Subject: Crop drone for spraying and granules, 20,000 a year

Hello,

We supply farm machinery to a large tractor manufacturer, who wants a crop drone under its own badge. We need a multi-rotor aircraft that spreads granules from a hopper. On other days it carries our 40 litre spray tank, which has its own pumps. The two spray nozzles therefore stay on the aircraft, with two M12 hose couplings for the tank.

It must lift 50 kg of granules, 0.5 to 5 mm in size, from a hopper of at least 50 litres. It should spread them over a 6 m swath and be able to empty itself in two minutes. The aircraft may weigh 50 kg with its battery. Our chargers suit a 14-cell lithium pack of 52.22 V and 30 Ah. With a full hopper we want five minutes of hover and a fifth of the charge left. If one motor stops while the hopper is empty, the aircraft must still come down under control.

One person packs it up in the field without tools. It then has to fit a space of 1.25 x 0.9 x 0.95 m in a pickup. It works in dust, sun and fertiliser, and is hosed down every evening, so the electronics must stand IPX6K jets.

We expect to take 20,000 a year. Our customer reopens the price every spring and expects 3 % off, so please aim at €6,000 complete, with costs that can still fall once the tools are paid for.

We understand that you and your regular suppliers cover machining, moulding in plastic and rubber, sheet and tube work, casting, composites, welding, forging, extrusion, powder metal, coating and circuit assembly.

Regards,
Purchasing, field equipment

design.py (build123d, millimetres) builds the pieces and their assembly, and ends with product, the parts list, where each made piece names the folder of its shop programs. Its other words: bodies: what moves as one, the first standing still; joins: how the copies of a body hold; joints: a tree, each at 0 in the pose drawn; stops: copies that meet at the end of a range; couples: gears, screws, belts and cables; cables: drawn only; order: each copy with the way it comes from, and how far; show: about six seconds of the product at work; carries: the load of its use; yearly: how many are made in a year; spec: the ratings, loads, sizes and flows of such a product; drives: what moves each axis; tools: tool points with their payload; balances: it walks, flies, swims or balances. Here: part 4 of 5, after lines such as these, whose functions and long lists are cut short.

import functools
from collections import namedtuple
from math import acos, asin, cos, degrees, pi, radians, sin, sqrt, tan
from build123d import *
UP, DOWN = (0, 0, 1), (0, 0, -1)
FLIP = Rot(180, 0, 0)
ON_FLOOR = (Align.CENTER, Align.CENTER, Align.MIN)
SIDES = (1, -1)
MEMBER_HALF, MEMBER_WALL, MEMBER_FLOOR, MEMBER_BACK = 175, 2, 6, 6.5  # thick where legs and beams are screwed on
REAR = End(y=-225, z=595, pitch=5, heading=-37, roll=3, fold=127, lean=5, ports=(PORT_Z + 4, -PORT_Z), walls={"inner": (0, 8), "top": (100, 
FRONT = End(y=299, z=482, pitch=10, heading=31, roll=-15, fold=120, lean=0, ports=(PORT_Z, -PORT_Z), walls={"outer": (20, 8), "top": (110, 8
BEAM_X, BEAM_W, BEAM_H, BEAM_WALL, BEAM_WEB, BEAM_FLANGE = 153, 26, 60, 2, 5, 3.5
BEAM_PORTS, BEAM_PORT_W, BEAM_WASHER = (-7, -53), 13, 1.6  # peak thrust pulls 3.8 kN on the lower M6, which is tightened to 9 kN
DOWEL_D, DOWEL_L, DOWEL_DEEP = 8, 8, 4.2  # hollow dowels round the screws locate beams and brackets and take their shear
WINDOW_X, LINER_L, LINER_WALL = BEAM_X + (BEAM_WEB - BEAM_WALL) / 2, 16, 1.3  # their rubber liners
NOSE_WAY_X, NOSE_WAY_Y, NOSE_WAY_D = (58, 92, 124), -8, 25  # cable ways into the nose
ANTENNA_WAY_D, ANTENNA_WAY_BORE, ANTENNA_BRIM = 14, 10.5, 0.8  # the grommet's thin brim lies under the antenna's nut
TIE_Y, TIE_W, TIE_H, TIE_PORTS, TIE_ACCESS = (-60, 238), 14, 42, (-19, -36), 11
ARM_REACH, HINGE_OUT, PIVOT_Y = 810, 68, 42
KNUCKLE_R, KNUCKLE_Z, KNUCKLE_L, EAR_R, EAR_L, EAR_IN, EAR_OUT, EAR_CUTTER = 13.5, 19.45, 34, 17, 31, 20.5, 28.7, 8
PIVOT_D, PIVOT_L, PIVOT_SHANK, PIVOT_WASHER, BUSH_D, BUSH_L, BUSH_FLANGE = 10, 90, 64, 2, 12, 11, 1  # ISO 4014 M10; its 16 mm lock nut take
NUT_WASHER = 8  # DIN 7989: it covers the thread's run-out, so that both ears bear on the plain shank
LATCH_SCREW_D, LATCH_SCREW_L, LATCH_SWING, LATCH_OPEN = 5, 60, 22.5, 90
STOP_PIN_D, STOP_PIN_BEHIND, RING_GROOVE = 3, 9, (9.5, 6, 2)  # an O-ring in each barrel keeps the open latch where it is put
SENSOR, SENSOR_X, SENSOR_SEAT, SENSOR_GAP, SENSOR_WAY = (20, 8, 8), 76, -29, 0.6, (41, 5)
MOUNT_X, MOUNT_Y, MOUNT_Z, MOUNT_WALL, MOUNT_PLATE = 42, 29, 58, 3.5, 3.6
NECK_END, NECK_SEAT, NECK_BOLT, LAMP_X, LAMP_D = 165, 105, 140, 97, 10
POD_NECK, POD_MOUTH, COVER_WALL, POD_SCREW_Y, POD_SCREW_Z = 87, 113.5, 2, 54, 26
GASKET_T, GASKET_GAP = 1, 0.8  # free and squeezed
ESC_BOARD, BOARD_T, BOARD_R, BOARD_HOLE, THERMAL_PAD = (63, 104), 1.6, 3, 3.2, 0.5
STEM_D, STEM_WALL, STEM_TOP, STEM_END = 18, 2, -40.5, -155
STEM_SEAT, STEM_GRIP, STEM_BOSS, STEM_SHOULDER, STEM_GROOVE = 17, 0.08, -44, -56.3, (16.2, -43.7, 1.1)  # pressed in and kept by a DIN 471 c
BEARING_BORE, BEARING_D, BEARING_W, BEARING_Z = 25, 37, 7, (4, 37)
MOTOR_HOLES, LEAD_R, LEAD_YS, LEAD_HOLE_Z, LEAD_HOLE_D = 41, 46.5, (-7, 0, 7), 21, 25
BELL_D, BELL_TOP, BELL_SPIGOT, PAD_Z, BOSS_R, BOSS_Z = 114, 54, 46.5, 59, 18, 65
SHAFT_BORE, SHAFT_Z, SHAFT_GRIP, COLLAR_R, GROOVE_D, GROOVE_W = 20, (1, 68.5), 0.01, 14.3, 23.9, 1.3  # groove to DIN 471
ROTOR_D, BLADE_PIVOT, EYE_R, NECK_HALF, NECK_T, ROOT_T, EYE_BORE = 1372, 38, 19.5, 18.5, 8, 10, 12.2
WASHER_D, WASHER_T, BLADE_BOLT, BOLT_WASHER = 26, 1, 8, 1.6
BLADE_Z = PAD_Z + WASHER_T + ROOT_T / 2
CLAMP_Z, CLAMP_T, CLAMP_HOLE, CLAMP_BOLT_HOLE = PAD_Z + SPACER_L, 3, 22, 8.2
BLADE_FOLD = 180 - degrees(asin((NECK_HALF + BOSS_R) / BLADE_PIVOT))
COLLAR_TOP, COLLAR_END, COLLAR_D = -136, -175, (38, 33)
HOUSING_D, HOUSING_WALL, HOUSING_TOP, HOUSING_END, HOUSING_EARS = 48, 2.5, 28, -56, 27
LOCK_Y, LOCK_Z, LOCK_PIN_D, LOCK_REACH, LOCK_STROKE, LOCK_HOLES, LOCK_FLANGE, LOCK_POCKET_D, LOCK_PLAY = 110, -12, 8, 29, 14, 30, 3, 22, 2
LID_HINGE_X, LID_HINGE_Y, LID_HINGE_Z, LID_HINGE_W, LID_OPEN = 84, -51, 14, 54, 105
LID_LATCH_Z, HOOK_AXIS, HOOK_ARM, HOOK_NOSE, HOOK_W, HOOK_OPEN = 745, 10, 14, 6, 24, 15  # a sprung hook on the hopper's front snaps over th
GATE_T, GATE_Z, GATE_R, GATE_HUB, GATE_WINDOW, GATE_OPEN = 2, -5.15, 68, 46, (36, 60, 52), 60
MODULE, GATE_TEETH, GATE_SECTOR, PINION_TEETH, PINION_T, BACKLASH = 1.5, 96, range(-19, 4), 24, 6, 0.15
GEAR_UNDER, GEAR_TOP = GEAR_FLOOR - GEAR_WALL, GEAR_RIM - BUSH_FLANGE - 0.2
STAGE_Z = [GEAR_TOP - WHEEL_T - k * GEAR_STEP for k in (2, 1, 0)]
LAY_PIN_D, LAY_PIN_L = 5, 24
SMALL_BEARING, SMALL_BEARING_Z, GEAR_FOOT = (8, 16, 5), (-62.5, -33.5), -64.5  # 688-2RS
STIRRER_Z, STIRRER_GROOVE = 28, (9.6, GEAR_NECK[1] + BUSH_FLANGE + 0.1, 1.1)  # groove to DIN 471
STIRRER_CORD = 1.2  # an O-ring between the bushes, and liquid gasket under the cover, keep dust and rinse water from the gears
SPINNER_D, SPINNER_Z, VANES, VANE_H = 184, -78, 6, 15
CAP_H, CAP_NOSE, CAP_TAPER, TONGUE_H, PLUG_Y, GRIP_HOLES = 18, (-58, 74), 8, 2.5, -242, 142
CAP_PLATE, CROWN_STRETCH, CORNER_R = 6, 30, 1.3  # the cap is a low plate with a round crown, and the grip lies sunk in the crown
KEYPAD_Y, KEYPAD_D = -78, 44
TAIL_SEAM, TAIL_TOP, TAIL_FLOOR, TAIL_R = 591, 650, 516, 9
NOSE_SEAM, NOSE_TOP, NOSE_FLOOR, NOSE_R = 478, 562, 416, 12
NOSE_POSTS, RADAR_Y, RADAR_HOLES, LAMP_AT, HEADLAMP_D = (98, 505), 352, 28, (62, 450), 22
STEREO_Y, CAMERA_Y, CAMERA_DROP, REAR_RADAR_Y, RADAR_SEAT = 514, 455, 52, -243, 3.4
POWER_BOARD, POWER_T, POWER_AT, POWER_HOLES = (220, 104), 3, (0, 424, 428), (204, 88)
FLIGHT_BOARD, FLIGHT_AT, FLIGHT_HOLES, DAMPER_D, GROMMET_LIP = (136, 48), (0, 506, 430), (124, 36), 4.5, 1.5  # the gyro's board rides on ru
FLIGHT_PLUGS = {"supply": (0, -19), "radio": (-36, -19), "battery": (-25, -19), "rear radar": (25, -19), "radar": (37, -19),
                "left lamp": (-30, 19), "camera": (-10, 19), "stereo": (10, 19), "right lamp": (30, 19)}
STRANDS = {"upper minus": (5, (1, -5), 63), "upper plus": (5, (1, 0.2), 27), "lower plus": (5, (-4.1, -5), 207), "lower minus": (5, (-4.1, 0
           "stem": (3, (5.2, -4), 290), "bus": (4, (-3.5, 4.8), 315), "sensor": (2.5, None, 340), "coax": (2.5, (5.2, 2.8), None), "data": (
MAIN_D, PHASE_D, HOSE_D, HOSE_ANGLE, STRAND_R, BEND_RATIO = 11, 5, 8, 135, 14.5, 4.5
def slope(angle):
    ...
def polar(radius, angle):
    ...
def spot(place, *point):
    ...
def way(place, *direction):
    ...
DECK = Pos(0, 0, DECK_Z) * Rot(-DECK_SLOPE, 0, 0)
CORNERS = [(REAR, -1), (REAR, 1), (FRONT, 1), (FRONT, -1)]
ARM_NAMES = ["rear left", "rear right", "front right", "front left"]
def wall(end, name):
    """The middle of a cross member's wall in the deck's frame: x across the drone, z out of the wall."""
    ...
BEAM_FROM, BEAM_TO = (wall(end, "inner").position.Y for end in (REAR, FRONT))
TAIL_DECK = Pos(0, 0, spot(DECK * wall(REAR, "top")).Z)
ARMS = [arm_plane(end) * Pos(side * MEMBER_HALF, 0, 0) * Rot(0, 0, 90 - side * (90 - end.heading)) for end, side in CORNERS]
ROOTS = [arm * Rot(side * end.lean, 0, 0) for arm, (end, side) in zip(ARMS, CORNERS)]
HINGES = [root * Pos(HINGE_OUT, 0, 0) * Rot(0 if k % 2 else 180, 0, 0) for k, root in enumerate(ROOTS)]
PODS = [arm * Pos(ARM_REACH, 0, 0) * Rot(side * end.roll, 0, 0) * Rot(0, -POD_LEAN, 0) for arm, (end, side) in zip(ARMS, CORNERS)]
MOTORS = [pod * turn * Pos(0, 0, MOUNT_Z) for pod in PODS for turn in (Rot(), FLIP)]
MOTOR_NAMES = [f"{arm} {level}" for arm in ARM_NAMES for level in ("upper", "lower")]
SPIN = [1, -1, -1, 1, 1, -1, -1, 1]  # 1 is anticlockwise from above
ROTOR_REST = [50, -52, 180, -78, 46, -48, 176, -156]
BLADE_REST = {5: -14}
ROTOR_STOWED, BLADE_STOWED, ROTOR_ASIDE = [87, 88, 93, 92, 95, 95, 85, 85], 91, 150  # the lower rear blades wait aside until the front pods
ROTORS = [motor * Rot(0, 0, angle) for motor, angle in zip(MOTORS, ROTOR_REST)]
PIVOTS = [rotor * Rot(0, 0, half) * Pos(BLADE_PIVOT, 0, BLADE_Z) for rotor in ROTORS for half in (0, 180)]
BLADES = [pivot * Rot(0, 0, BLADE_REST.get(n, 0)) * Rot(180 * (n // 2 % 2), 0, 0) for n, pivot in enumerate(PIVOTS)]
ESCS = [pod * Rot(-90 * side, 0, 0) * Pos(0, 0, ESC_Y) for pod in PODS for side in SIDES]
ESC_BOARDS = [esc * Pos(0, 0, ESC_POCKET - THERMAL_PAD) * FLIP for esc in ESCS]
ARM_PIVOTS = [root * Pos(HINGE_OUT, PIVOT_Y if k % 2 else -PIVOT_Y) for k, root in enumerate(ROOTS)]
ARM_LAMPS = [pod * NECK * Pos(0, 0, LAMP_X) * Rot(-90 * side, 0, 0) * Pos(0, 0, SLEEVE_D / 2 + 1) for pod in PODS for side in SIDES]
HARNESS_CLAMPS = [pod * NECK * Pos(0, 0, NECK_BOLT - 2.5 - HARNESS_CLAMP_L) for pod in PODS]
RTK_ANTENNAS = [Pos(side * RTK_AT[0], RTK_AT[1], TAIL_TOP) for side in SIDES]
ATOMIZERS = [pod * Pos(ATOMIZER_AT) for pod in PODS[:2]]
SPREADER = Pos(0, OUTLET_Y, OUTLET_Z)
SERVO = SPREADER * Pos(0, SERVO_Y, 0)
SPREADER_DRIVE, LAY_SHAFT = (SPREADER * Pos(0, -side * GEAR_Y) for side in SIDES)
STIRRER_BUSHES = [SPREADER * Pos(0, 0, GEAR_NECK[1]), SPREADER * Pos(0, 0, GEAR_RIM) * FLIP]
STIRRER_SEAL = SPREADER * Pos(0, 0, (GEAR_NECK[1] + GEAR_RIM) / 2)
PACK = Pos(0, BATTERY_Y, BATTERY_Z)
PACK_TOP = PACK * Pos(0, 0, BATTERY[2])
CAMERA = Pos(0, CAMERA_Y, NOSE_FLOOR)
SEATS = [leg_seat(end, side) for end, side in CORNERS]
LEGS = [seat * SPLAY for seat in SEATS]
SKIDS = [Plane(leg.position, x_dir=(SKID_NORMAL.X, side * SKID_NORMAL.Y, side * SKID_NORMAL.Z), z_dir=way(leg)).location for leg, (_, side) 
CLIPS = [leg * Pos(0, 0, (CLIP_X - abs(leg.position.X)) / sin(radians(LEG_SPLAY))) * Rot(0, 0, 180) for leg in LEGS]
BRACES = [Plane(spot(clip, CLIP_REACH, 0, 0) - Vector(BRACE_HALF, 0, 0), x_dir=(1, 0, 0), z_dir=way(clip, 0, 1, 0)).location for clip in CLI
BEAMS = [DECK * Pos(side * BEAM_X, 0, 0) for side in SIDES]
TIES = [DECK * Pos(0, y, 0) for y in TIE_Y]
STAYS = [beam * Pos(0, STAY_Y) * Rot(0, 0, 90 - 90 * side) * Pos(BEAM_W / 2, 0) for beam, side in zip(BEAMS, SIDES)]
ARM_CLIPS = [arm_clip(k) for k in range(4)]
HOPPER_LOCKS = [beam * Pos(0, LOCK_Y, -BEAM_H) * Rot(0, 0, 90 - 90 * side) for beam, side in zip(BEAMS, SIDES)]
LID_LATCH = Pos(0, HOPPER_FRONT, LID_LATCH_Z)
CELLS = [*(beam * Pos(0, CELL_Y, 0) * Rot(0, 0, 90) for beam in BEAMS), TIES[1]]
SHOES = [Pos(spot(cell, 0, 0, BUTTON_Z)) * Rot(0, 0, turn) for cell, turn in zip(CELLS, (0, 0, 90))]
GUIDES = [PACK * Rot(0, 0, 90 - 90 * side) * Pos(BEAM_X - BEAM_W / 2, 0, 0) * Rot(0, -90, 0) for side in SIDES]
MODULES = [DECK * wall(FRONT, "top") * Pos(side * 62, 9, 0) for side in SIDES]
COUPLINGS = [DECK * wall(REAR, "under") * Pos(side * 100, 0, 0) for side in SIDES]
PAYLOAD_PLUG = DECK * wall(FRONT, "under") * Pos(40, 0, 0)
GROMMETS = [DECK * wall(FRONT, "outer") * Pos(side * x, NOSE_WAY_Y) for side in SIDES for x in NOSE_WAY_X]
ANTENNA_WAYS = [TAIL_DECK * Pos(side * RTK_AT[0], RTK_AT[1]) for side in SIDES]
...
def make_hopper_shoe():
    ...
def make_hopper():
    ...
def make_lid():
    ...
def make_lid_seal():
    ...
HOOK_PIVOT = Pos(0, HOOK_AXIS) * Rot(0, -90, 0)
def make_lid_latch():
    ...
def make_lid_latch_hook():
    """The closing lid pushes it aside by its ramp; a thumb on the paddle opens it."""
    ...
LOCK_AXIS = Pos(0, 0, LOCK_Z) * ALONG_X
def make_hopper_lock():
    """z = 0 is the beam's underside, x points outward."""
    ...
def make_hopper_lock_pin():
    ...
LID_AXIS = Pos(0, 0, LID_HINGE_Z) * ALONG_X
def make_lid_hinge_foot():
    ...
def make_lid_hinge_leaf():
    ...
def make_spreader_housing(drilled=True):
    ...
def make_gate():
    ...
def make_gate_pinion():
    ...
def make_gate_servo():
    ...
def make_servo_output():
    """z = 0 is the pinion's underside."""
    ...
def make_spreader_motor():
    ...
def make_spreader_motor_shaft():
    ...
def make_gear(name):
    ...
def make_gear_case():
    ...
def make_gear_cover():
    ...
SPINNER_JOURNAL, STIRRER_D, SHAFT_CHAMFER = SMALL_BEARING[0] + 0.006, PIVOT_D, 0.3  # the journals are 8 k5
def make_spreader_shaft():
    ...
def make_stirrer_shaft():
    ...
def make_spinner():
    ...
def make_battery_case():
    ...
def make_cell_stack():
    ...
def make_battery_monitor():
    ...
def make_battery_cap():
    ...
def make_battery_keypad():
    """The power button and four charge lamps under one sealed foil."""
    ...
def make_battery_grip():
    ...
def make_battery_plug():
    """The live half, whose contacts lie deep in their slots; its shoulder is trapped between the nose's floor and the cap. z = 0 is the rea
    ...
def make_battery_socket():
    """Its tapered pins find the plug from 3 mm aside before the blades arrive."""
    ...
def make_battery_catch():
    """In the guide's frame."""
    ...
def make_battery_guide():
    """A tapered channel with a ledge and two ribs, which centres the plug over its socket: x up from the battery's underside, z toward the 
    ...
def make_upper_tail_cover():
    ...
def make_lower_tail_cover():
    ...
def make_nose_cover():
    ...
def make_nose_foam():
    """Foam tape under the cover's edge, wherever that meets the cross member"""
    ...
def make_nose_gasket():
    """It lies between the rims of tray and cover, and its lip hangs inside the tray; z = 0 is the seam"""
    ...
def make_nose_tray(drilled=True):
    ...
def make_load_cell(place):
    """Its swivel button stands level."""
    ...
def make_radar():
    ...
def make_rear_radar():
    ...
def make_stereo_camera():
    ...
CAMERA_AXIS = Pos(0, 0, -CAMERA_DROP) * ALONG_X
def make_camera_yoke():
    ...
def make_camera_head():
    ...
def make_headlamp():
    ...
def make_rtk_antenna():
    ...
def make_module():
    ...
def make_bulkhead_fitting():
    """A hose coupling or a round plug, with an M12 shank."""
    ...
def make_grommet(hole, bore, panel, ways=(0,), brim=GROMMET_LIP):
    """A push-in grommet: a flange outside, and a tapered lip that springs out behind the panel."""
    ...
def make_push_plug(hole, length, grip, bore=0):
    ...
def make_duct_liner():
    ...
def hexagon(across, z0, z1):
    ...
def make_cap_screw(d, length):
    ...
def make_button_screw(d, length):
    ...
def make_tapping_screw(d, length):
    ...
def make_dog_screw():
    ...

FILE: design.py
def make_pivot_bolt():
    with BuildPart() as bolt:
        add([hexagon(16, 0, 6.4), peg(PIVOT_D, -PIVOT_L, 0)])
        chamfer(bolt.edges().sort_by(Axis.Z)[0], 1)
    return bolt.part


def make_nut(d, across, height, collar=0):
    with BuildPart() as nut:
        add(hexagon(across, 0, height))
        if collar:
            add(peg(0.94 * across, height, height + collar, 20))
        cut(peg(d, 0, height + collar))
    return nut.part


def make_washer(d, bore, thickness):
    with BuildPart() as washer:
        add(ring(d, bore, 0, thickness))
    return washer.part


def make_pin(d, length):
    with BuildPart() as pin:
        Cylinder(d / 2, length, align=ON_FLOOR)
        chamfer(pin.edges().filter_by(GeomType.CIRCLE), d / 10)
    return pin.part


def make_hollow_dowel():
    with BuildPart() as dowel:
        add(ring(DOWEL_D + 0.015, DOWEL_D - 1.5, 0, DOWEL_L))
        chamfer(dowel.edges().filter_by(GeomType.CIRCLE).group_by(SortBy.RADIUS)[-1], 0.4)
    return dowel.part


SPUN = {hand: [n for n in range(16) if SPIN[n // 2] == hand] for hand in SIDES}
SMALL_TAPPERS = {"seam": SEAM_SCREWS, "board": BOARD_SCREWS, "atomizer": ATOMIZER_SCREWS, "servo": SERVO_SCREWS}
LARGE_TAPPERS = {"socket": POWER_SCREWS, "module": MODULE_SCREWS, "tray": TRAY_SCREWS, "nose": NOSE_SCREWS, "hinge leaf": HINGE_LEAF_SCREWS, "stay": STAY_SCREWS, "arm clip": ARM_CLIP_SCREWS}
LONG_TAPPERS = {"tail": TAIL_TOP_SCREWS, "grip": GRIP_SCREWS}
SMALL_SCREWS = {"pod": POD_SCREWS, "radar": RADAR_SCREWS, "stereo": STEREO_SCREWS, "camera": CAMERA_SCREWS, "rear radar": REAR_RADAR_SCREWS}
HUB_SCREWS = [hub * FLIP * Pos(0, 0, 0.5) for hub in (*DISCS[1::2], PINION)]

if __name__ == "__main__":
    def each(piece, places):
        return [place * piece for place in places]

    assembly = Compound(children=[
        DECK * make_rear_member(),  # Rear member-1
        DECK * make_front_member(),  # Front member-1
        BEAMS[0] * make_right_beam(),  # Right beam-1
        BEAMS[1] * make_left_beam(),  # Left beam-1
        *each(make_cross_tie(), TIES),  # Cross tie
        *each(make_leg_socket(), SEATS),  # Leg socket
        *each(make_skid(), SKIDS),  # Skid
        *each(make_brace_clip(), CLIPS),  # Brace clip
        *each(make_brace(), BRACES),  # Brace
        HINGES[1] * make_rear_bracket(),  # Rear bracket-1
        HINGES[0] * make_left_rear_bracket(),  # Left rear bracket-1
        *each(make_front_bracket(), HINGES[2:]),  # Front bracket
        *each(make_arm_root(), HINGES),  # Arm root
        *each(make_latch_lever(), [hinge * TRUNNION for hinge in HINGES]),  # Latch lever
        *each(make_cap_screw(LATCH_SCREW_D, LATCH_SCREW_L), [hinge * LATCH_SCREW for hinge in HINGES]),  # Latch screw
        *each(make_latch_barrel(), [hinge * BARREL for hinge in HINGES]),  # Latch barrel
        *each(make_latch_trunnion(), [hinge * TRUNNION for hinge in HINGES]),  # Latch trunnion
        *each(make_o_ring(RING_GROOVE[0], 1.5), [hinge * at * Pos(0, 0, RING_GROOVE[1] + RING_GROOVE[2] / 2) for hinge in HINGES for at in (BARREL, TRUNNION)]),  # Latch ring
        *each(make_pin(STOP_PIN_D, 20), [hinge * pin * Pos(0, 0, -10) for hinge in HINGES for pin in STOP_PINS]),  # Latch pin
        *each(make_pivot_bush(), [hinge * Pos(0, PIVOT_Y) * turn * Pos(0, 0, KNUCKLE_Z) for hinge in HINGES for turn in (Rot(), FLIP)] + STIRRER_BUSHES),  # Pivot bush
        *each(make_pivot_bolt(), [pivot * Pos(0, 0, EAR_OUT + PIVOT_WASHER) for pivot in ARM_PIVOTS]),  # Pivot bolt
        *each(make_washer(20, 10.5, PIVOT_WASHER), [pivot * Pos(0, 0, EAR_OUT) for pivot in ARM_PIVOTS]),  # Pivot washer
        *each(make_washer(20, 11, NUT_WASHER), [pivot * FLIP * Pos(0, 0, EAR_OUT) for pivot in ARM_PIVOTS]),  # Pivot nut washer
        *each(make_nut(PIVOT_D, 16, 8.4, 3), [pivot * FLIP * Pos(0, 0, EAR_OUT + NUT_WASHER) for pivot in ARM_PIVOTS]),  # Pivot nut
        *each(make_arm_sensor(), [hinge * ARM_SENSOR for hinge in HINGES]),  # Arm sensor
        *each(make_push_plug(SENSOR_WAY[1], 5, 0.3, STRANDS["sensor"][0]), [hinge * SENSOR_BUSH for hinge in HINGES]),  # Sensor bush
        ARMS[0] * make_arm_tube(0),  # Rear left tube-1
        ARMS[1] * make_arm_tube(1),  # Rear right tube-1
        ARMS[2] * make_arm_tube(2),  # Front right tube-1
        ARMS[3] * make_arm_tube(3),  # Front left tube-1
        *each(make_arm_stay(), STAYS),  # Arm stay
        *each(make_arm_clip(), ARM_CLIPS),  # Arm clip
        *each(make_motor_mount(), PODS),  # Motor mount
        *each(make_stem(), PODS),  # Stem
        *each(make_circlip(STEM_GROOVE[0], 1), [pod * Pos(0, 0, STEM_GROOVE[1] + 0.05) for pod in PODS]),  # Stem circlip
        *each(make_stem_bush(), [pod * Pos(0, 0, STEM_TOP) for pod in PODS]),  # Stem bush
        *each(make_harness_clamp(), HARNESS_CLAMPS),  # Harness clamp
        *each(make_push_plug(HOSE_D + 0.2, 8, 0.08), [clamp * Pos(*polar(STRAND_R, 90 - HOSE_ANGLE)) * FLIP for clamp in HARNESS_CLAMPS[2:]]),  # Hose way plug
        *each(make_grommet(LEAD_HOLE_D, PHASE_D, 4.2, LEAD_YS), [pod * Pos(MOUNT_X, 0, s * LEAD_HOLE_Z) * ALONG_X for pod in PODS for s in SIDES]),  # Motor grommet
        *each(make_thermal_pad(), [board * Pos(0, 0, -THERMAL_PAD) for board in ESC_BOARDS]),  # Thermal pad
        *each(make_controller_gasket(), [esc * Pos(0, 0, -GASKET_GAP) for esc in ESCS]),  # Controller gasket
        *each(make_controller_case(), ESCS),  # Controller case
        *each(make_controller_board(), ESC_BOARDS),  # Controller board
        *each(make_left_pod_cover(), PODS),  # Left pod cover
        *each(make_right_pod_cover(), PODS),  # Right pod cover
        *each(make_arm_lamp(), ARM_LAMPS),  # Arm lamp
        *each(make_motor_base(), MOTORS),  # Motor base
        *each(make_stator(), MOTORS),  # Stator
        *each(make_outer_ring(BEARING_D, 29.2, BEARING_W), [motor * Pos(0, 0, z) for motor in MOTORS for z in BEARING_Z]),  # Bearing outer ring
        *each(make_inner_ring(28.8, BEARING_BORE, BEARING_W), [motor * Pos(0, 0, z) for motor in MOTORS for z in BEARING_Z]),  # Bearing inner ring
        *each(make_motor_shaft(), ROTORS),  # Motor shaft
        *each(make_magnet_ring(), ROTORS),  # Magnet ring
        *each(make_motor_bell(), ROTORS),  # Motor bell
        *each(make_circlip(GROOVE_D, 1.2), [rotor * Pos(0, 0, BOSS_Z + 0.05) for rotor in ROTORS]),  # Circlip
        *each(make_push_plug(SHAFT_BORE, 6, 0.6), [rotor * Pos(0, 0, SHAFT_Z[1]) for rotor in ROTORS[::2]]),  # Shaft cap
        *each(make_ccw_blade(), [BLADES[n] for n in SPUN[1]]),  # CCW blade
        *each(make_cw_blade(), [BLADES[n] for n in SPUN[-1]]),  # CW blade
        *each(make_ccw_blade_underside(), [BLADES[n] for n in SPUN[1]]),  # CCW blade underside
        *each(make_cw_blade_underside(), [BLADES[n] for n in SPUN[-1]]),  # CW blade underside
        *each(make_blade_washer(), [pivot * turn * Pos(0, 0, ROOT_T / 2) for pivot in PIVOTS for turn in (Rot(), FLIP)]),  # Blade washer
        *each(make_blade_sleeve(), [pivot * Pos(0, 0, PAD_Z - BLADE_Z) for pivot in PIVOTS]),  # Blade sleeve
        *each(make_blade_spring(), [pivot * Pos(0, 0, ROOT_T / 2 + WASHER_T) for pivot in PIVOTS]),  # Blade spring
        *each(make_blade_clamp(), [rotor * Pos(0, 0, CLAMP_Z) for rotor in ROTORS]),  # Blade clamp
        *each(make_washer(16, 8.4, BOLT_WASHER), [bolt * FLIP for bolt in BLADE_BOLTS]),  # Blade bolt washer
        *each(make_button_screw(BLADE_BOLT, 30), BLADE_BOLTS),  # Blade bolt
        *each(make_lance_collar(), PODS[:2]),  # Lance collar
        *each(make_dog_screw(), [pod * STEM_SCREW for pod in PODS]),  # Stem screw
        *each(make_lance(), PODS[:2]),  # Lance
        *each(make_left_atomizer_shell(), ATOMIZERS),  # Left atomizer shell
        *each(make_right_atomizer_shell(), ATOMIZERS),  # Right atomizer shell
        *each(make_atomizer_motor(), [atomizer * Pos(0, 0, HOUSING_END) for atomizer in ATOMIZERS]),  # Atomizer motor
        *each(make_atomizer_shaft(), [atomizer * Pos(0, 0, HOUSING_END) for atomizer in ATOMIZERS]),  # Atomizer shaft
        *each(make_atomizer_disc(), DISCS),  # Atomizer disc
        *each(make_link_antenna(), [pod * Pos(0, 0, COLLAR_TOP) for pod in PODS[2:]]),  # Link antenna
        Pos() * make_hopper(),  # Hopper-1
        *each(make_hopper_shoe(), SHOES),  # Hopper shoe
        *each(make_hopper_insert(), HOPPER_INSERTS),  # Hopper insert
        *each(make_button_screw(4, 10), OUTLET_SCREWS + HINGE_FOOT_SCREWS + LID_LATCH_SCREWS + LOCK_SCREWS),  # Hopper screw
        *each(make_hopper_lock(), HOPPER_LOCKS),  # Hopper lock
        *each(make_hopper_lock_pin(), HOPPER_LOCKS),  # Hopper lock pin
        Pos() * make_lid(),  # Lid-1
        Pos() * make_lid_seal(),  # Lid seal-1
        LID_LATCH * make_lid_latch(),  # Lid latch-1
        LID_LATCH * make_lid_latch_hook(),  # Lid latch hook-1
        *each(make_lid_hinge_foot(), LID_HINGES),  # Lid hinge foot
        *each(make_lid_hinge_leaf(), LID_HINGES),  # Lid hinge leaf
        SPREADER * make_spreader_housing(),  # Spreader housing-1
        SPREADER * Pos(0, 0, GATE_Z) * make_gate(),  # Gate-1
        PINION * make_gate_pinion(),  # Gate pinion-1
        SERVO * make_gate_servo(),  # Gate servo-1
        PINION * make_servo_output(),  # Servo output-1
        SPREADER_DRIVE * make_spreader_motor(),  # Spreader motor-1
        SPREADER_DRIVE * make_spreader_motor_shaft(),  # Spreader motor shaft-1
        SPREADER * make_gear_case(),  # Gear case-1
        SPREADER * make_gear_cover(),  # Gear cover-1
        SPREADER_DRIVE * Pos(0, 0, STAGE_Z[0] - 0.5) * make_gear("motor pinion"),  # Motor pinion-1
        SPREADER * Pos(0, 0, STAGE_Z[0]) * make_gear("spinner gear"),  # Spinner gear-1
        LAY_SHAFT * Pos(0, 0, STAGE_Z[1]) * make_gear("lay gear"),  # Lay gear-1
        SPREADER * Pos(0, 0, STAGE_Z[2]) * make_gear("stirrer wheel"),  # Stirrer wheel-1
        LAY_SHAFT * Pos(0, 0, GEAR_UNDER) * make_pin(LAY_PIN_D, LAY_PIN_L),  # Lay pin-1
        *each(make_outer_ring(SMALL_BEARING[1], 11, SMALL_BEARING[2]), [SPREADER * Pos(0, 0, z) for z in SMALL_BEARING_Z]),  # Spinner bearing outer ring
        *each(make_inner_ring(10.6, SMALL_BEARING[0], SMALL_BEARING[2]), [SPREADER * Pos(0, 0, z) for z in SMALL_BEARING_Z]),  # Spinner bearing inner ring
        SPREADER * Pos(0, 0, STIRRER_GROOVE[1] + 0.05) * make_circlip(STIRRER_GROOVE[0], 1),  # Stirrer circlip-1
        STIRRER_SEAL * make_o_ring(STIRRER_D, STIRRER_CORD),  # Stirrer seal-1
        *each(make_button_screw(3, 8), GEAR_SCREWS + SPREADER_MOTOR_SCREWS),  # Gear case screw
        SPREADER * make_spreader_shaft(),  # Spreader shaft-1
        SPREADER * make_stirrer_shaft(),  # Stirrer shaft-1
        SPREADER * Pos(-40, 0, STIRRER_Z) * ALONG_X * make_pin(5.06, 80),  # Stirrer pin-1
        SPREADER * Pos(0, 0, SPINNER_Z) * make_spinner(),  # Spinner-1
        SPREADER * Pos(0, 0, SPINNER_Z) * FLIP * make_cap_screw(3, 10),  # Spinner screw-1
        PACK * make_battery_case(),  # Battery case-1
        PACK * make_cell_stack(),  # Cell stack-1
        PACK * make_battery_monitor(),  # Battery monitor-1
        PACK_TOP * make_battery_cap(),  # Battery cap-1
        PACK_TOP * Pos(0, 0, CAP_PLATE) * make_battery_grip(),  # Battery grip-1
        TAIL_DECK * Pos(0, PLUG_Y) * make_battery_plug(),  # Battery plug-1
        TAIL_DECK * Pos(0, PLUG_Y) * make_battery_socket(),  # Battery socket-1
        *each(make_battery_guide(), GUIDES),  # Battery guide
        GUIDES[1] * make_battery_catch(),  # Battery catch-1
        PACK_TOP * Pos(0, KEYPAD_Y, CAP_H) * make_battery_keypad(),  # Battery keypad-1
        Pos() * make_upper_tail_cover(),  # Upper tail cover-1
        Pos() * make_lower_tail_cover(),  # Lower tail cover-1
        Pos() * make_nose_cover(),  # Nose cover-1
        Pos() * make_nose_tray(),  # Nose tray-1
        Pos(0, 0, NOSE_SEAM) * make_nose_gasket(),  # Nose gasket-1
        Pos() * make_nose_foam(),  # Nose foam-1
        Pos(POWER_AT) * make_power_board(),  # Power board-1
        Pos(FLIGHT_AT) * make_flight_board(),  # Flight board-1
        *each(make_grommet(DAMPER_D, 3, BOARD_T), DAMPERS),  # Board damper
        *each(make_tapping_screw(2.9, 13), [damper * Pos(0, 0, GROMMET_LIP) for damper in DAMPERS]),  # Damper screw
        MODULES[0] * make_module(),  # Payload module-1
        MODULES[1] * make_module(),  # Radio module-1
        *each(make_load_cell(CELLS[0]), CELLS[:2]),  # Side load cell
        CELLS[2] * make_load_cell(CELLS[2]),  # Front load cell-1
        Pos(0, RADAR_Y, NOSE_TOP) * make_radar(),  # Radar-1
        Pos(0, REAR_RADAR_Y, TAIL_FLOOR) * make_rear_radar(),  # Rear radar-1
        Pos(0, STEREO_Y, NOSE_FLOOR) * make_stereo_camera(),  # Stereo camera-1
        CAMERA * make_camera_yoke(),  # Camera yoke-1
        CAMERA * make_camera_head(),  # Camera head-1
        *each(make_headlamp(), HEADLAMPS),  # Headlamp
        *each(make_rtk_antenna(), RTK_ANTENNAS),  # RTK antenna
        *each(make_nut(10, 16, 5), [antenna * FLIP * Pos(0, 0, COVER_WALL) for antenna in RTK_ANTENNAS]),  # Antenna nut
        *each(make_bulkhead_fitting(), COUPLINGS),  # Hose coupling
        PAYLOAD_PLUG * make_bulkhead_fitting(),  # Payload plug-1
        *each(make_grommet(NOSE_WAY_D, 20, MEMBER_WALL), GROMMETS),  # Grommet
        DECK * wall(REAR, "under") * make_grommet(8, 4, MEMBER_FLOOR),  # Radar grommet-1
        *each(make_grommet(ANTENNA_WAY_D, ANTENNA_WAY_BORE, MEMBER_WALL, brim=ANTENNA_BRIM), ANTENNA_WAYS),  # Antenna grommet
        *each(make_duct_liner(), LINERS),  # Duct liner
        *each(make_grommet(TIE_ACCESS, 0, BEAM_WALL, ways=()), BEAM_PLUGS),  # Beam plug
        *each(make_hollow_dowel(), DOWELS),  # Hollow dowel
        *each(make_cap_screw(6, 30), BEAM_SCREWS),  # Beam screw
        *each(make_washer(12, 6.4, BEAM_WASHER), [screw * FLIP for screw in BEAM_SCREWS]),  # Beam washer
        *each(make_button_screw(5, 16), TIE_SCREWS),  # Tie screw
        *each(make_cap_screw(6, 18), BRACKET_SCREWS[1::2]),  # Bracket screw
        *each(make_cap_screw(6, 22), DOWELLED_SCREWS),  # Long bracket screw
        *each(make_button_screw(5, 10), SEAT_SCREWS),  # Leg socket screw
        *each(make_cap_screw(5, 45), LEG_BOLTS),  # Leg bolt
        *each(make_cap_screw(5, 30), BRACE_BOLTS),  # Brace bolt
        *each(make_cap_screw(4, 16), PINCH_SCREWS),  # Pinch screw
        *each(make_cap_screw(5, 70), TUBE_BOLTS),  # Tube bolt
        *each(make_nut(5, 8, 4.7, 1.5), LOCK_NUTS),  # Lock nut
        *each(make_button_screw(4, 16), CELL_SCREWS),  # Load cell screw
        *each(make_button_screw(5, 10), GUIDE_SCREWS),  # Guide screw
        *each(make_cap_screw(5, 12), MOTOR_SCREWS),  # Motor screw
        *each(make_button_screw(4, 12), ESC_SCREWS),  # Controller screw
        *each(make_button_screw(3, 8), ESC_BOARD_SCREWS),  # Controller board screw
        *each(make_cap_screw(3, 8), sum(SMALL_SCREWS.values(), [])),  # Small screw
        *each(make_cap_screw(3, 10), DRIVE_SCREWS),  # Drive screw
        *each(make_button_screw(3, 6), HUB_SCREWS),  # Hub screw
        *each(make_washer(7, 3.2, 0.5), [screw * FLIP for screw in HUB_SCREWS]),  # Hub washer
        *each(make_tapping_screw(2.9, 9.5), sum(SMALL_TAPPERS.values(), [])),  # Small tapping screw
        *each(make_tapping_screw(3.5, 9.5), sum(LARGE_TAPPERS.values(), [])),  # Large tapping screw
        *each(make_tapping_screw(3.5, 16), sum(LONG_TAPPERS.values(), [])),  # Long tapping screw
    ])


def copies(piece, first, count=1):
    """Names of some copies; first counts from 0."""
    return [f"{piece}-{first + k + 1}" for k in range(count)]


def screws(use):
    for piece, uses in (("Small tapping screw", SMALL_TAPPERS), ("Large tapping screw", LARGE_TAPPERS), ("Long tapping screw", LONG_TAPPERS), ("Small screw", SMALL_SCREWS)):
        if use in uses:
            return copies(piece, sum(len(places) for places in list(uses.values())[:list(uses).index(use)]), len(uses[use]))


def put(names, direction=None, travel=40):
    return {"put": [names] if isinstance(names, str) else names, **({"from": direction, "travel": travel} if direction is not None else {})}


def group(name, steps, direction, travel):
    return [{"group": name, "steps": steps}, put(f"@{name}", direction, travel)]


def hinge_joint(name, on, place, **more):
    return {"name": name, "type": "hinge", "on": on, "moves": name, "at": spot(place), "axis": way(place), **more}


def blade_name(n, piece="blade"):
    hand = SPIN[n // 2]
    return f"{'CCW' if hand > 0 else 'CW'} {piece}-{SPUN[hand].index(n) + 1}"


def stowed(arm, waiting=False):
    """Joint values that lay an arm's blades along it."""
    values, (end, side) = {}, CORNERS[arm]
    for m in (2 * arm, 2 * arm + 1):
        values[f"{MOTOR_NAMES[m]} rotor"] = ROTOR_STOWED[m] - ROTOR_REST[m] + side * ROTOR_ASIDE * (waiting and end is REAR and m % 2)
        values |= {f"{MOTOR_NAMES[m]} blade {half + 1}": fold - BLADE_REST.get(2 * m + half, 0) for half, fold in enumerate((BLADE_STOWED, -BLADE_STOWED))}
    return values


# Bodies, joints and joins
bodies, joints, stops, drives, joins = {"frame": ["Rear member-1"]}, [], [], [], []
BRACKET_NAMES = ["Left rear bracket-1", "Rear bracket-1", *copies("Front bracket", 0, 2)]
CELL_NAMES = [*copies("Side load cell", 0, 2), "Front load cell-1"]

TUBE_NAMES = [f"{name.capitalize()} tube-1" for name in ARM_NAMES]
for k, name in enumerate(ARM_NAMES):
    arm, latch, swing, fold, n = f"{name} arm", f"{name} latch", f"{name} draw screw", CORNERS[k][0].fold, k + 1
    root, mount, lever, screw, pins = f"Arm root-{n}", f"Motor mount-{n}", f"Latch lever-{n}", f"Latch screw-{n}", copies("Latch pin", 2 * k, 2)
    counts = {"Stem": 1, "Stem circlip": 1, "Stem bush": 1, "Stem screw": 1, "Harness clamp": 1, "Motor grommet": 2, "Thermal pad": 2,
              "Arm sensor": 1, "Sensor bush": 1, "Left pod cover": 1, "Right pod cover": 1, "Pivot bush": 2, "Controller case": 2, "Controller board": 2, "Arm lamp": 2, "Motor base": 2,
              "Stator": 2, "Tube bolt": 2, "Bearing outer ring": 4, "Small screw": 4, "Motor screw": 8, "Controller screw": 8, "Controller gasket": 2, "Controller board screw": 8}
    bodies[arm] = [root, mount, TUBE_NAMES[k], *copies("Lock nut", 8 + 2 * k, 2), *(copy for piece, count in counts.items() for copy in copies(piece, k * count, count))]
    bodies[swing] = [screw, f"Latch barrel-{n}", f"Latch trunnion-{n}", *copies("Latch ring", 2 * k, 2)]
    bodies[latch] = [lever]
    first = {**stowed(k), **stowed(3 - k, waiting=True), latch: LATCH_OPEN, swing: LATCH_SWING}
    if CORNERS[k][0] is REAR:  # the front arm folds first, and the rear one over it
        first |= {f"{ARM_NAMES[3 - k]} latch": LATCH_OPEN, f"{ARM_NAMES[3 - k]} draw screw": LATCH_SWING, f"{ARM_NAMES[3 - k]} arm": FRONT.fold}
    joints += [hinge_joint(arm, "frame", HINGES[k] * Pos(0, PIVOT_Y), range=[0, fold], after=first, holds_by=[f"Pivot bush-{2 * n}", BRACKET_NAMES[k]]),
               hinge_joint(swing, "frame", HINGES[k] * BARREL * FLIP, range=[0, LATCH_SWING], after={latch: LATCH_OPEN}, holds_by=[f"Latch ring-{2 * n - 1}", BRACKET_NAMES[k]]),
               hinge_joint(latch, swing, HINGES[k] * TRUNNION * FLIP, range=[0, LATCH_OPEN], holds_by=[f"Latch ring-{2 * n}", lever])]
    stops += [{"joint": arm, "at": at, "between": [root, BRACKET_NAMES[k]]} for at in (0, fold)]
    stops += [{"joint": latch, "at": 0, "between": [lever, root]}, {"joint": latch, "at": LATCH_OPEN, "between": [lever, screw]}]
    stops += [{"joint": swing, "at": at, "between": [screw, pin]} for at, pin in zip((LATCH_SWING, 0), pins)]
    joins += [[TUBE_NAMES[k], root, "glue"], [TUBE_NAMES[k], mount, "glue"], *([pin, BRACKET_NAMES[k], "press"] for pin in pins), [f"Stem-{n}", mount, "press"],
              [f"Stem circlip-{n}", f"Stem-{n}", "snap"], [f"Stem bush-{n}", f"Stem-{n}", "press"], [f"Harness clamp-{n}", TUBE_NAMES[k], "press"],
              [f"Arm sensor-{n}", root, "glue"], [f"Sensor bush-{n}", root, "press"], *([bush, root, "press"] for bush in copies("Pivot bush", 2 * k, 2))]
    if CORNERS[k][0] is FRONT:
        bodies[arm] += [f"Link antenna-{k - 1}", f"Hose way plug-{k - 1}"]
        joins.append([f"Hose way plug-{k - 1}", f"Harness clamp-{n}", "press"])
        continue
    atomizer = f"{name} atomizer"
    bodies[arm] += [f"{piece}-{n}" for piece in ("Lance collar", "Lance", "Left atomizer shell", "Right atomizer shell", "Atomizer motor")] + screws("atomizer")[2 * k:2 * n]
    bodies[atomizer] = [f"Atomizer shaft-{n}", f"Hub screw-{n}", f"Hub washer-{n}", *copies("Atomizer disc", 2 * k, 2)]
    joints.append(hinge_joint(atomizer, arm, ATOMIZERS[k] * Pos(0, 0, HOUSING_END)))
    drives.append({"joint": atomizer, "by": [f"Atomizer motor-{n}", f"Atomizer shaft-{n}"], "rated": 0.08, "peak": 0.2, "speed": 14000 * 6})
    joins += [[f"Lance-{n}", f"Lance collar-{n}", "glue"], [f"Left atomizer shell-{n}", f"Right atomizer shell-{n}", "glue"],
              *([f"Lance-{n}", f"{side} atomizer shell-{n}", "glue"] for side in ("Left", "Right"))]

for m, name in enumerate(MOTOR_NAMES):
    rotor, n = f"{name} rotor", m + 1
    base, bell, shaft = f"Motor base-{n}", f"Motor bell-{n}", f"Motor shaft-{n}"
    bodies[rotor] = [bell, shaft, f"Magnet ring-{n}", f"Circlip-{n}", f"Blade clamp-{n}", *copies("Blade washer", 4 * m, 4),
                     *(copy for piece in ("Bearing inner ring", "Blade bolt", "Blade bolt washer", "Blade sleeve", "Blade spring") for copy in copies(piece, 2 * m, 2))]
    if m % 2 == 0:
        bodies[rotor].append(f"Shaft cap-{m // 2 + 1}")
        joins.append([f"Shaft cap-{m // 2 + 1}", shaft, "press"])
    joints.append(hinge_joint(rotor, f"{ARM_NAMES[m // 2]} arm", MOTORS[m] * Pos(0, 0, BASE_CORE_Z)))
    drives.append({"joint": rotor, "by": [f"Stator-{n}", f"Magnet ring-{n}"], "rated": 9, "peak": 15, "speed": 2500 * 6})  # 0.2 N m/A at 45 and 77 A
    joins += [[f"Stator-{n}", base, "glue"], [f"Magnet ring-{n}", bell, "glue"], [bell, shaft, "glue"], [f"Circlip-{n}", shaft, "snap"],
              *([f"Thermal pad-{n}", f"Controller {piece}-{n}", "glue"] for piece in ("board", "case")), [f"Arm lamp-{n}", f"Motor mount-{m // 2 + 1}", "glue"],
              *([race, base, "glue"] for race in copies("Bearing outer ring", 2 * m, 2)), *([race, shaft, "press"] for race in copies("Bearing inner ring", 2 * m, 2))]
    for b in (2 * m, 2 * m + 1):
        blade, ends = f"{name} blade {b % 2 + 1}", [side * BLADE_FOLD - BLADE_REST.get(b, 0) for side in (-1, 1)]
        bodies[blade] = [blade_name(b), blade_name(b, "blade underside")]
        joins.append([*bodies[blade], "weld"])
        joints.append(hinge_joint(blade, rotor, PIVOTS[b], range=ends, holds_by=[f"Blade washer-{2 * b + 1}", bodies[blade][m % 2]]))
        stops += [{"joint": blade, "at": at, "between": [bodies[blade][1 - m % 2], bell]} for at in ends]

GATE_RATIO = -PINION_TEETH / GATE_TEETH
bodies |= {"lid latch": ["Lid latch hook-1"], "lid": ["Lid-1", "Lid seal-1", *copies("Lid hinge leaf", 0, 2), *screws("hinge leaf")],
           "spreader motor": ["Spreader motor shaft-1", "Motor pinion-1"], "lay gear": ["Lay gear-1"], "stirrer": ["Stirrer shaft-1", "Stirrer pin-1", "Stirrer wheel-1", "Stirrer circlip-1"],
           "spinner": ["Spreader shaft-1", "Spinner-1", "Spinner screw-1", "Spinner gear-1", *copies("Spinner bearing inner ring", 0, 2)],
           "gate": ["Gate-1"], "gate servo": ["Servo output-1", "Gate pinion-1", "Hub screw-3", "Hub washer-3"], "camera": ["Camera head-1"]}
joints += [hinge_joint("lid", "frame", LID_HINGES[0] * LID_AXIS, range=[0, LID_OPEN], after={"lid latch": HOOK_OPEN}, holds_by=["Lid hinge foot-1", "Lid hinge leaf-1"]),
           hinge_joint("lid latch", "frame", LID_LATCH * HOOK_PIVOT, range=[0, HOOK_OPEN], holds_by=["Lid latch-1", "Lid latch hook-1"]),
           hinge_joint("spreader motor", "frame", SPREADER_DRIVE * Pos(0, 0, GEAR_UNDER)), hinge_joint("lay gear", "frame", LAY_SHAFT * Pos(0, 0, STAGE_Z[2])),
           hinge_joint("spinner", "frame", SPREADER * Pos(0, 0, GEAR_UNDER)), hinge_joint("stirrer", "frame", SPREADER), hinge_joint("gate", "frame", SPREADER * Pos(0, 0, GATE_Z)),
           hinge_joint("gate servo", "frame", SERVO, range=[GATE_OPEN / GATE_RATIO, 0]), hinge_joint("camera", "frame", CAMERA * CAMERA_AXIS, range=[-90, 20])]
stops += [{"joint": "lid", "at": 0, "between": ["Lid-1", "Hopper-1"]}, {"joint": "lid", "at": LID_OPEN, "between": ["Lid hinge leaf-1", "Lid hinge foot-1"]}]
stops += [{"joint": "lid latch", "at": at, "between": ["Lid latch hook-1", other]} for at, other in ((0, "Lid-1"), (HOOK_OPEN, "Lid latch-1"))]
for n, (name, lock) in enumerate(zip(("right hopper lock", "left hopper lock"), HOPPER_LOCKS), 1):
    pair = [f"Hopper lock pin-{n}", f"Hopper lock-{n}"]
    bodies[name] = pair[:1]
    joints.append(hinge_joint(name, "frame", lock * LOCK_AXIS, range=[0, LOCK_STROKE], holds_by=pair) | {"type": "slide"})
    stops += [{"joint": name, "at": at, "between": pair} for at in (0, LOCK_STROKE)]
drives += [{"joint": "spreader motor", "by": ["Spreader motor-1", "Spreader motor shaft-1"], "rated": 0.24, "peak": 0.6, "speed": 5850 * 6},
           {"joint": "gate servo", "by": ["Gate servo-1", "Servo output-1"], "rated": 0.8, "peak": 2.4, "speed": 400},
           {"joint": "camera", "by": ["Camera yoke-1", "Camera head-1"], "rated": 0.03, "peak": 0.06, "speed": 90}]
joins += [[f"Brace clip-{k + 1}", f"Skid-{1 + (side > 0)}", "clamp"] for k, (_, side) in enumerate(CORNERS)]
joins += [[f"Duct liner-{k + 1}", f"{end} member-1", "press"] for k, end in enumerate(("Rear", "Rear", "Front", "Front"))]
joins += [[f"Hollow dowel-{k + 1}", ("Rear member-1", "Front member-1")[k // 4 % 2], "press"] for k in range(len(DOWELS))]
joins += [["Motor pinion-1", "Spreader motor shaft-1", "glue"], ["Spinner gear-1", "Spreader shaft-1", "glue"], ["Stirrer wheel-1", "Stirrer shaft-1", "glue"], ["Lay pin-1", "Gear case-1", "press"],
          ["Stirrer circlip-1", "Stirrer shaft-1", "snap"], *([bush, "Gear cover-1", "press"] for bush in copies("Pivot bush", 8, 2)), ["Lid seal-1", "Lid-1", "glue"]]
joins += [[insert, "Hopper-1", "press"] for insert in copies("Hopper insert", 0, len(HOPPER_INSERTS))]
for n in (1, 2):
    joins += [[f"Spinner bearing inner ring-{n}", "Spreader shaft-1", "press"], [f"Spinner bearing outer ring-{n}", "Gear case-1", "glue"]]
joins += [["Stirrer pin-1", "Stirrer shaft-1", "press"], ["Cell stack-1", "Battery case-1", "glue"], ["Battery monitor-1", "Cell stack-1", "glue"],
          ["Battery plug-1", "Battery case-1", "glue"], ["Battery keypad-1", "Battery cap-1", "glue"], ["Battery cap-1", "Battery case-1", "weld"], *([lamp, "Nose tray-1", "glue"] for lamp in copies("Headlamp", 0, 2)),
          *(["Battery case-1", guide, "rests"] for guide in copies("Battery guide", 0, 2)), ["Battery case-1", "Battery catch-1", "snap"], ["Nose foam-1", "Front member-1", "glue"]]
for shoe, cell in zip(copies("Hopper shoe", 0, 3), CELL_NAMES):
    joins += [[shoe, cell, "press"], ["Hopper-1", shoe, "rests"]]


# Order of assembly
def bolted(bolt, nut, place, travel):
    return [put(bolt, way(place), travel), put(f"Lock nut-{nut + 1}", -way(place), 15)]


def frame_steps():
    ahead, above = way(DECK, 0, 1, 0), way(DECK)
    front = [put("Front member-1"), put(copies("Duct liner", 2, 2) + copies("Hollow dowel", 4, 4), -ahead)]
    steps = [put("Rear member-1"), put(copies("Duct liner", 0, 2) + copies("Hollow dowel", 0, 4), ahead), put("Radar grommet-1", way(COUPLINGS[0]), 15), put(copies("Antenna grommet", 0, 2), UP, 15),
             put(["Right beam-1", "Left beam-1"], ahead), *(put(copies(piece, 0, 4), -ahead, 120) for piece in ("Beam washer", "Beam screw")), put(copies("Cross tie", 0, 2), above, 60),
             *(put(copies(piece, 4 * k, 4), (side, 0, 0), 50) for k, side in enumerate(SIDES) for piece in ("Tie screw", "Beam plug")), *group("front", front, ahead, 40),
             *(put(copies(piece, 4, 4), ahead, 130) for piece in ("Beam washer", "Beam screw"))]
    for k, (end, side) in enumerate(CORNERS):
        along = way(HINGES[k])
        barrel = [put(f"Latch barrel-{k + 1}"), put(f"Latch ring-{2 * k + 1}", along, 15)]
        fitted = [put(BRACKET_NAMES[k]), put(copies("Latch pin", 2 * k, 2), along, 70), *group(f"barrel {k + 1}", barrel, along, 70)]
        steps += [put(copies("Hollow dowel", 8 + 2 * k, 2), (side, 0, 0)), *group(f"bracket {k + 1}", fitted, (side, 0, 0), 40),
                  put(copies("Bracket screw", 2 * k, 2) + copies("Long bracket screw", 2 * k, 2), (side, 0, 0))]
    for n, legs in enumerate(((0, 3), (1, 2)), 1):
        hoop = [put(f"Skid-{n}")]
        for k in legs:
            hoop += [put(f"Brace clip-{k + 1}", -way(LEGS[k]), 380), put(f"Leg socket-{k + 1}", -way(LEGS[k]), 60)]
        steps += group(f"skid {n}", hoop, DOWN, 60)
        for k in legs:
            steps += [put(copies("Leg socket screw", 4 * k, 4), way(SEATS[k]), 80), *bolted(f"Leg bolt-{k + 1}", k, LEG_BOLTS[k], 60)]
    for n, legs in enumerate(((0, 1), (2, 3)), 1):
        steps += [put(f"Brace-{n}", way(SEATS[legs[0]]), 30), *(step for k in legs for step in bolted(f"Brace bolt-{k + 1}", 4 + k, BRACE_BOLTS[k], 45))]
    steps += [put(f"Pinch screw-{k + 1}", way(screw)) for k, screw in enumerate(PINCH_SCREWS)]
    steps += [put(CELL_NAMES, above), put(copies("Load cell screw", 0, 6), above), put(copies("Hopper shoe", 0, 3), UP)]
    for k, side in enumerate(SIDES):
        out, arms = (side, 0, 0), [arm for arm, corner in enumerate(CORNERS) if corner[1] == side]
        steps += [put(f"Arm stay-{k + 1}", out), put(screws("stay")[4 * k:4 * k + 4], out), put([f"Arm clip-{arm + 1}" for arm in arms], out), put([screws("arm clip")[arm] for arm in arms], out)]
    for k, guide in enumerate(GUIDES):
        steps += [put(f"Battery guide-{k + 1}", way(guide)), *[put("Battery catch-1", way(guide))] * k, put(copies("Guide screw", 2 * k, 2), way(guide))]
    steps.append(put(copies("Grommet", 0, len(GROMMETS)), way(GROMMETS[0]), 15))
    return steps + [put("Battery socket-1", UP), put(screws("socket"), UP), put(copies("Hose coupling", 0, 2), way(COUPLINGS[0])), put("Payload plug-1", way(PAYLOAD_PLUG))]


def motor_steps(m):
    out, n = way(MOTORS[m]), m + 1
    races = [[f"Bearing outer ring-{b}", f"Bearing inner ring-{b}"] for b in (2 * n - 1, 2 * n)]
    core = [put(f"Motor base-{n}"), put(races[0], -out), put(races[1], out), put(f"Motor shaft-{n}", -out, 80), put(f"Stator-{n}", out, 70)]
    bell = [put(f"Motor bell-{n}"), put(f"Magnet ring-{n}", -out)]
    return [*group(f"stator {n}", core, out, 110), put(copies("Motor screw", 4 * m, 4), out, 80), *group(f"bell {n}", bell, out, 110), put(f"Circlip-{n}", out),
            *[put(f"Shaft cap-{m // 2 + 1}", out)] * (m % 2 == 0)]


def arm_steps(k):
    n, hinge, outward, pair = k + 1, HINGES[k], way(ARMS[k], 1, 0, 0), (2 * k, 2 * k + 1)
    steps = [put(f"Motor mount-{n}"), put(f"Stem-{n}", -way(PODS[k])), *({"put": [f"Stem {piece}-{n}"], "path": [way(PODS[k]) * 20, way(PODS[k], 0, 60, 0)]} for piece in ("circlip", "bush")),
             put(copies("Motor grommet", 2 * k, 2), way(PODS[k], 1, 0, 0), 15), put(TUBE_NAMES[k], -outward, 80),
             put(f"Arm root-{n}", -outward, 80)]
    for m, sense in zip(pair, SIDES):
        steps += [put(f"Pivot bush-{m + 1}", way(hinge) * sense), *bolted(f"Tube bolt-{m + 1}", 8 + m, TUBE_BOLTS[m], 80), put(f"Arm lamp-{m + 1}", way(ARM_LAMPS[m])), *motor_steps(m)]
    clamp = [put(f"Harness clamp-{n}"), *[put(f"Hose way plug-{k - 1}", outward)] * (CORNERS[k][0] is FRONT)]
    steps += [{"group": f"clamp {n}", "steps": clamp}, {"put": [f"@clamp {n}"], "path": [outward * (NECK_BOLT - 10), way(PODS[k], 0, 70, 0)]}]
    for m in pair:
        out = way(ESCS[m])
        controller = [put(f"Controller case-{m + 1}"), put(f"Thermal pad-{m + 1}", -out), put(f"Controller board-{m + 1}", -out), put(copies("Controller board screw", 4 * m, 4), -out)]
        steps += [put(f"Controller gasket-{m + 1}", out), *group(f"controller {m + 1}", controller, out, 60), put(copies("Controller screw", 4 * m, 4), out)]
    for m, cover in zip(pair, ("Left", "Right")):
        steps += [put(f"{cover} pod cover-{n}", way(ESCS[m]), 90), put(copies("Small screw", 2 * m, 2), way(ESCS[m]))]
    above, trunnion = way(ROOTS[k]), [put(f"Latch trunnion-{n}"), put(f"Latch ring-{2 * n}", way(hinge), 15)]
    lever = [put(f"Latch lever-{n}"), *group(f"trunnion {n}", trunnion, way(hinge), 30), put(f"Latch screw-{n}", outward, 70)]
    return [*group(f"arm {n}", steps, outward, 60), put(f"Pivot washer-{n}", above), put(f"Pivot bolt-{n}", above, 100), put(f"Pivot nut washer-{n}", -above), put(f"Pivot nut-{n}", -above),
            put(f"Sensor bush-{n}", way(hinge * SENSOR_BUSH), 15), *group(f"lever {n}", lever, outward, 50), put(f"Arm sensor-{n}", way(hinge * ARM_SENSOR, 0, 1, 0))]


def rotor_steps(m):
    out, steps = way(MOTORS[m]), []
    for b in (2 * m, 2 * m + 1):
        welded = group(f"blade {b + 1}", [put(blade_name(b)), put(blade_name(b, "blade underside"), -way(BLADES[b]))], out, 50)
        steps += [put(f"Blade sleeve-{b + 1}", out, 50), put(f"Blade washer-{2 * b + 2}", out, 50), *welded, put(f"Blade washer-{2 * b + 1}", out, 50), put(f"Blade spring-{b + 1}", out, 50)]
    return steps + [put(f"Blade clamp-{m + 1}", out, 50), put(copies("Blade bolt washer", 2 * m, 2), out), put(copies("Blade bolt", 2 * m, 2), out)]


def lance_steps(k):
    n, below, aside = k + 1, -way(PODS[k]), way(PODS[k], 0, 1, 0)
    steps = [put(f"Lance-{n}"), put(f"Lance collar-{n}", -below), put(f"Left atomizer shell-{n}", aside), put(f"Right atomizer shell-{n}", -aside),
             put([f"Atomizer motor-{n}", f"Atomizer shaft-{n}"], below, 50), put(screws("atomizer")[2 * k:2 * n], below),
             *(put(copy, below) for copy in (*copies("Atomizer disc", 2 * k, 2), f"Hub washer-{n}", f"Hub screw-{n}"))]
    return [*group(f"lance {n}", steps, below, 40), put(f"Link antenna-{n}", -way(PODS[k + 2])), *(put(f"Stem screw-{j + 1}", way(PODS[j] * STEM_SCREW), 20) for j in (k, k + 2))]


def cover_steps():
    ahead, above = way(TRAY_SCREWS[0]), way(MODULES[0])
    tray = [put("Nose tray-1"), put("Stereo camera-1", DOWN), put(["Camera yoke-1", "Camera head-1"], DOWN), put(screws("stereo") + screws("camera"), UP, 80)]
    nose = [put("Nose cover-1"), put("Radar-1", UP), put(screws("radar"), DOWN, 100)]
    upper = [put("Upper tail cover-1"), put(copies("RTK antenna", 0, 2), UP), put(copies("Antenna nut", 0, 2), DOWN, 70)]
    lower = [put("Lower tail cover-1"), put("Rear radar-1", DOWN), put(screws("rear radar"), UP, 90)]
    return [*group("tray", tray, ahead, 40), put(screws("tray"), ahead), put("Power board-1", UP, 140), put(screws("board"), UP, 80),
            *group("flight board", [put("Flight board-1"), put(copies("Board damper", 0, 4), UP, 15)], UP, 80), put(copies("Damper screw", 0, 4), UP, 80),
            put(copies("Headlamp", 0, 2), way(HEADLAMPS[0])), put(["Payload module-1", "Radio module-1"], above), put(screws("module"), above), put("Nose foam-1", ahead + above), put("Nose gasket-1", UP),
            *group("nose", nose, UP, 100), put(screws("nose"), UP, 50), put(screws("seam")[2:], DOWN, 80),
            *group("upper tail", upper, UP, 80), put(screws("tail"), UP), *group("lower tail", lower, (0, -0.35, -1), 90), put(screws("seam")[:2], DOWN, 90)]


def gearbox_steps():
    races = [[f"Spinner bearing {race} ring-{n}" for race in ("outer", "inner")] for n in (1, 2)]
    spindle = [put("Spreader shaft-1"), put(races[0], DOWN), put(races[1], UP), put("Spinner gear-1", UP)]
    stirrer = [put("Stirrer shaft-1"), put("Stirrer wheel-1", DOWN)]
    cover = [put("Gear cover-1"), put("Pivot bush-9", UP), put("Stirrer seal-1", DOWN), put("Pivot bush-10", DOWN), *group("stirrer", stirrer, DOWN, 60), put("Stirrer circlip-1", UP)]
    return [put("Gear case-1"), put("Lay pin-1", UP), put(["Spreader motor-1", "Spreader motor shaft-1"], DOWN, 60), put(copies("Gear case screw", 4, 2), UP), put("Motor pinion-1", UP),
            *group("spindle", spindle, UP, 80), put("Lay gear-1", UP), *group("gear cover", cover, UP, 40), put(copies("Gear case screw", 0, 4), UP)]


def payload_steps():
    spreader = [put("Spreader housing-1"), put("Gate-1", DOWN, 60), *group("gearbox", gearbox_steps(), DOWN, 100), put(copies("Drive screw", 0, 3), UP, 50),
                put(["Gate servo-1", "Servo output-1"], UP), put(screws("servo"), UP), *(put(copy, DOWN, 60) for copy in ("Gate pinion-1", "Hub washer-3", "Hub screw-3", "Spinner-1", "Spinner screw-1")),
                put("Stirrer pin-1", (1, 0, 0), 120)]
    hopper = [put("Hopper-1"), *({"put": [f"Hopper insert-{k + 1}"], "path": [way(place) * -20, (0, 0, -50)]} for k, place in enumerate(OUTLET_SCREWS)),
              {"put": copies("Hopper insert", 3, 4), "path": [(0, 0, -12), (0, 90, 0), (0, 0, 50)]}, {"put": copies("Hopper insert", 7, 2), "path": [(0, -100, 0), (0, 0, 80)]},
              *group("spreader", spreader, DOWN, 50),
              *(put(f"Hopper screw-{k + 1}", way(place)) for k, place in enumerate(OUTLET_SCREWS)), *group("lid", [put("Lid-1"), put("Lid seal-1", DOWN)], UP, 40),
              put(["Lid latch-1", "Lid latch hook-1"], (0, 1, 0)), put(copies("Hopper screw", 7, 2), (0, 1, 0)),
              *(put([f"Lid hinge foot-{n}", f"Lid hinge leaf-{n}"], UP) for n in (1, 2)), put(copies("Hopper screw", 3, 4) + screws("hinge leaf"), UP)]
    cap = [put("Battery cap-1"), put("Battery keypad-1", UP), put("Battery grip-1", UP), put(screws("grip"), UP)]
    battery = [put("Battery case-1"), put("Cell stack-1", UP, 290), put("Battery monitor-1", UP, 70), put("Battery plug-1", UP), *group("battery cap", cap, UP, 70)]
    locks = [*(put([f"Hopper lock-{n}", f"Hopper lock pin-{n}"], (side, 0, 0)) for n, side in enumerate(SIDES, 1)), put(copies("Hopper screw", 9, 4), -way(DECK))]
    return group("hopper", hopper, UP, 620) + locks + group("battery", battery, UP, 450)


order = [*frame_steps(), *(step for k in range(4) for step in arm_steps(k)), *cover_steps(), *(step for m in range(8) for step in rotor_steps(m)),
         *lance_steps(0), *lance_steps(1), *payload_steps()]


# Cables
cables = []


def lead(d, *runs, finish="black rubber"):
    """Lays a cable through runs of (body, corner points), with a round bend at each corner."""
    owners, points = zip(*[(body, Vector(point)) for body, corners in runs for point in corners])
    legs = [b - a for a, b in zip(points, points[1:])]
    wanted = [0, *(max(2, BEND_RATIO * d * slope(a.get_angle(b) / 2)) for a, b in zip(legs, legs[1:])), 0]
    room = [min(1, (leg.length - 1) / (a + b)) for leg, a, b in zip(legs, wanted, wanted[1:])]
    through = [[owners[0], points[0], legs[0].normalized()]]
    for k in range(1, len(legs)):
        setback = wanted[k] * min(room[k - 1:k + 1])
        through += [[owners[k], points[k] + leg.normalized() * sense * setback, leg.normalized()] for leg, sense in ((legs[k - 1], -1), (legs[k], 1))]
    cables.append({"d": d, "finish": finish, "through": [*through, [owners[-1], points[-1], legs[-1].normalized()]]})


def beside(line, right, up):
    """Points that keep a place in a bundle along its centre line."""
    legs = [(b - a).normalized() for a, b in zip(line, line[1:])]
    aheads = [(a + b).normalized() for a, b in zip(legs[:1] + legs, legs + legs[-1:])]
    return [point + across * right + across.cross(ahead) * up for point, ahead in zip(line, aheads) for across in [ahead.cross(Vector(UP)).normalized()]]


def terminal(place, at, top, rise):
    return [spot(place, *at, top), spot(place, *at, top + rise)]


def power_plug(x, y, top=9):
    return terminal(Pos(POWER_AT), (x, y), top, 70 - top)


def flight_plug(name, rise=66):
    return terminal(Pos(FLIGHT_AT), FLIGHT_PLUGS[name], 5, rise)


def module_lead(k, x, reach=45):
    return [spot(MODULES[k], x, 23, 7), spot(MODULES[k], x, 23 + reach, 5)]


def nose_way(x):
    return [spot(DECK * wall(FRONT, "outer"), x, NOSE_WAY_Y, out) for out in (16, -16)]


def beam_way(side, z, ahead, behind):
    return [spot(DECK, side * WINDOW_X, y, z) for y in (BEAM_TO + ahead, BEAM_TO - 20, BEAM_FROM + 20, BEAM_FROM - behind)]
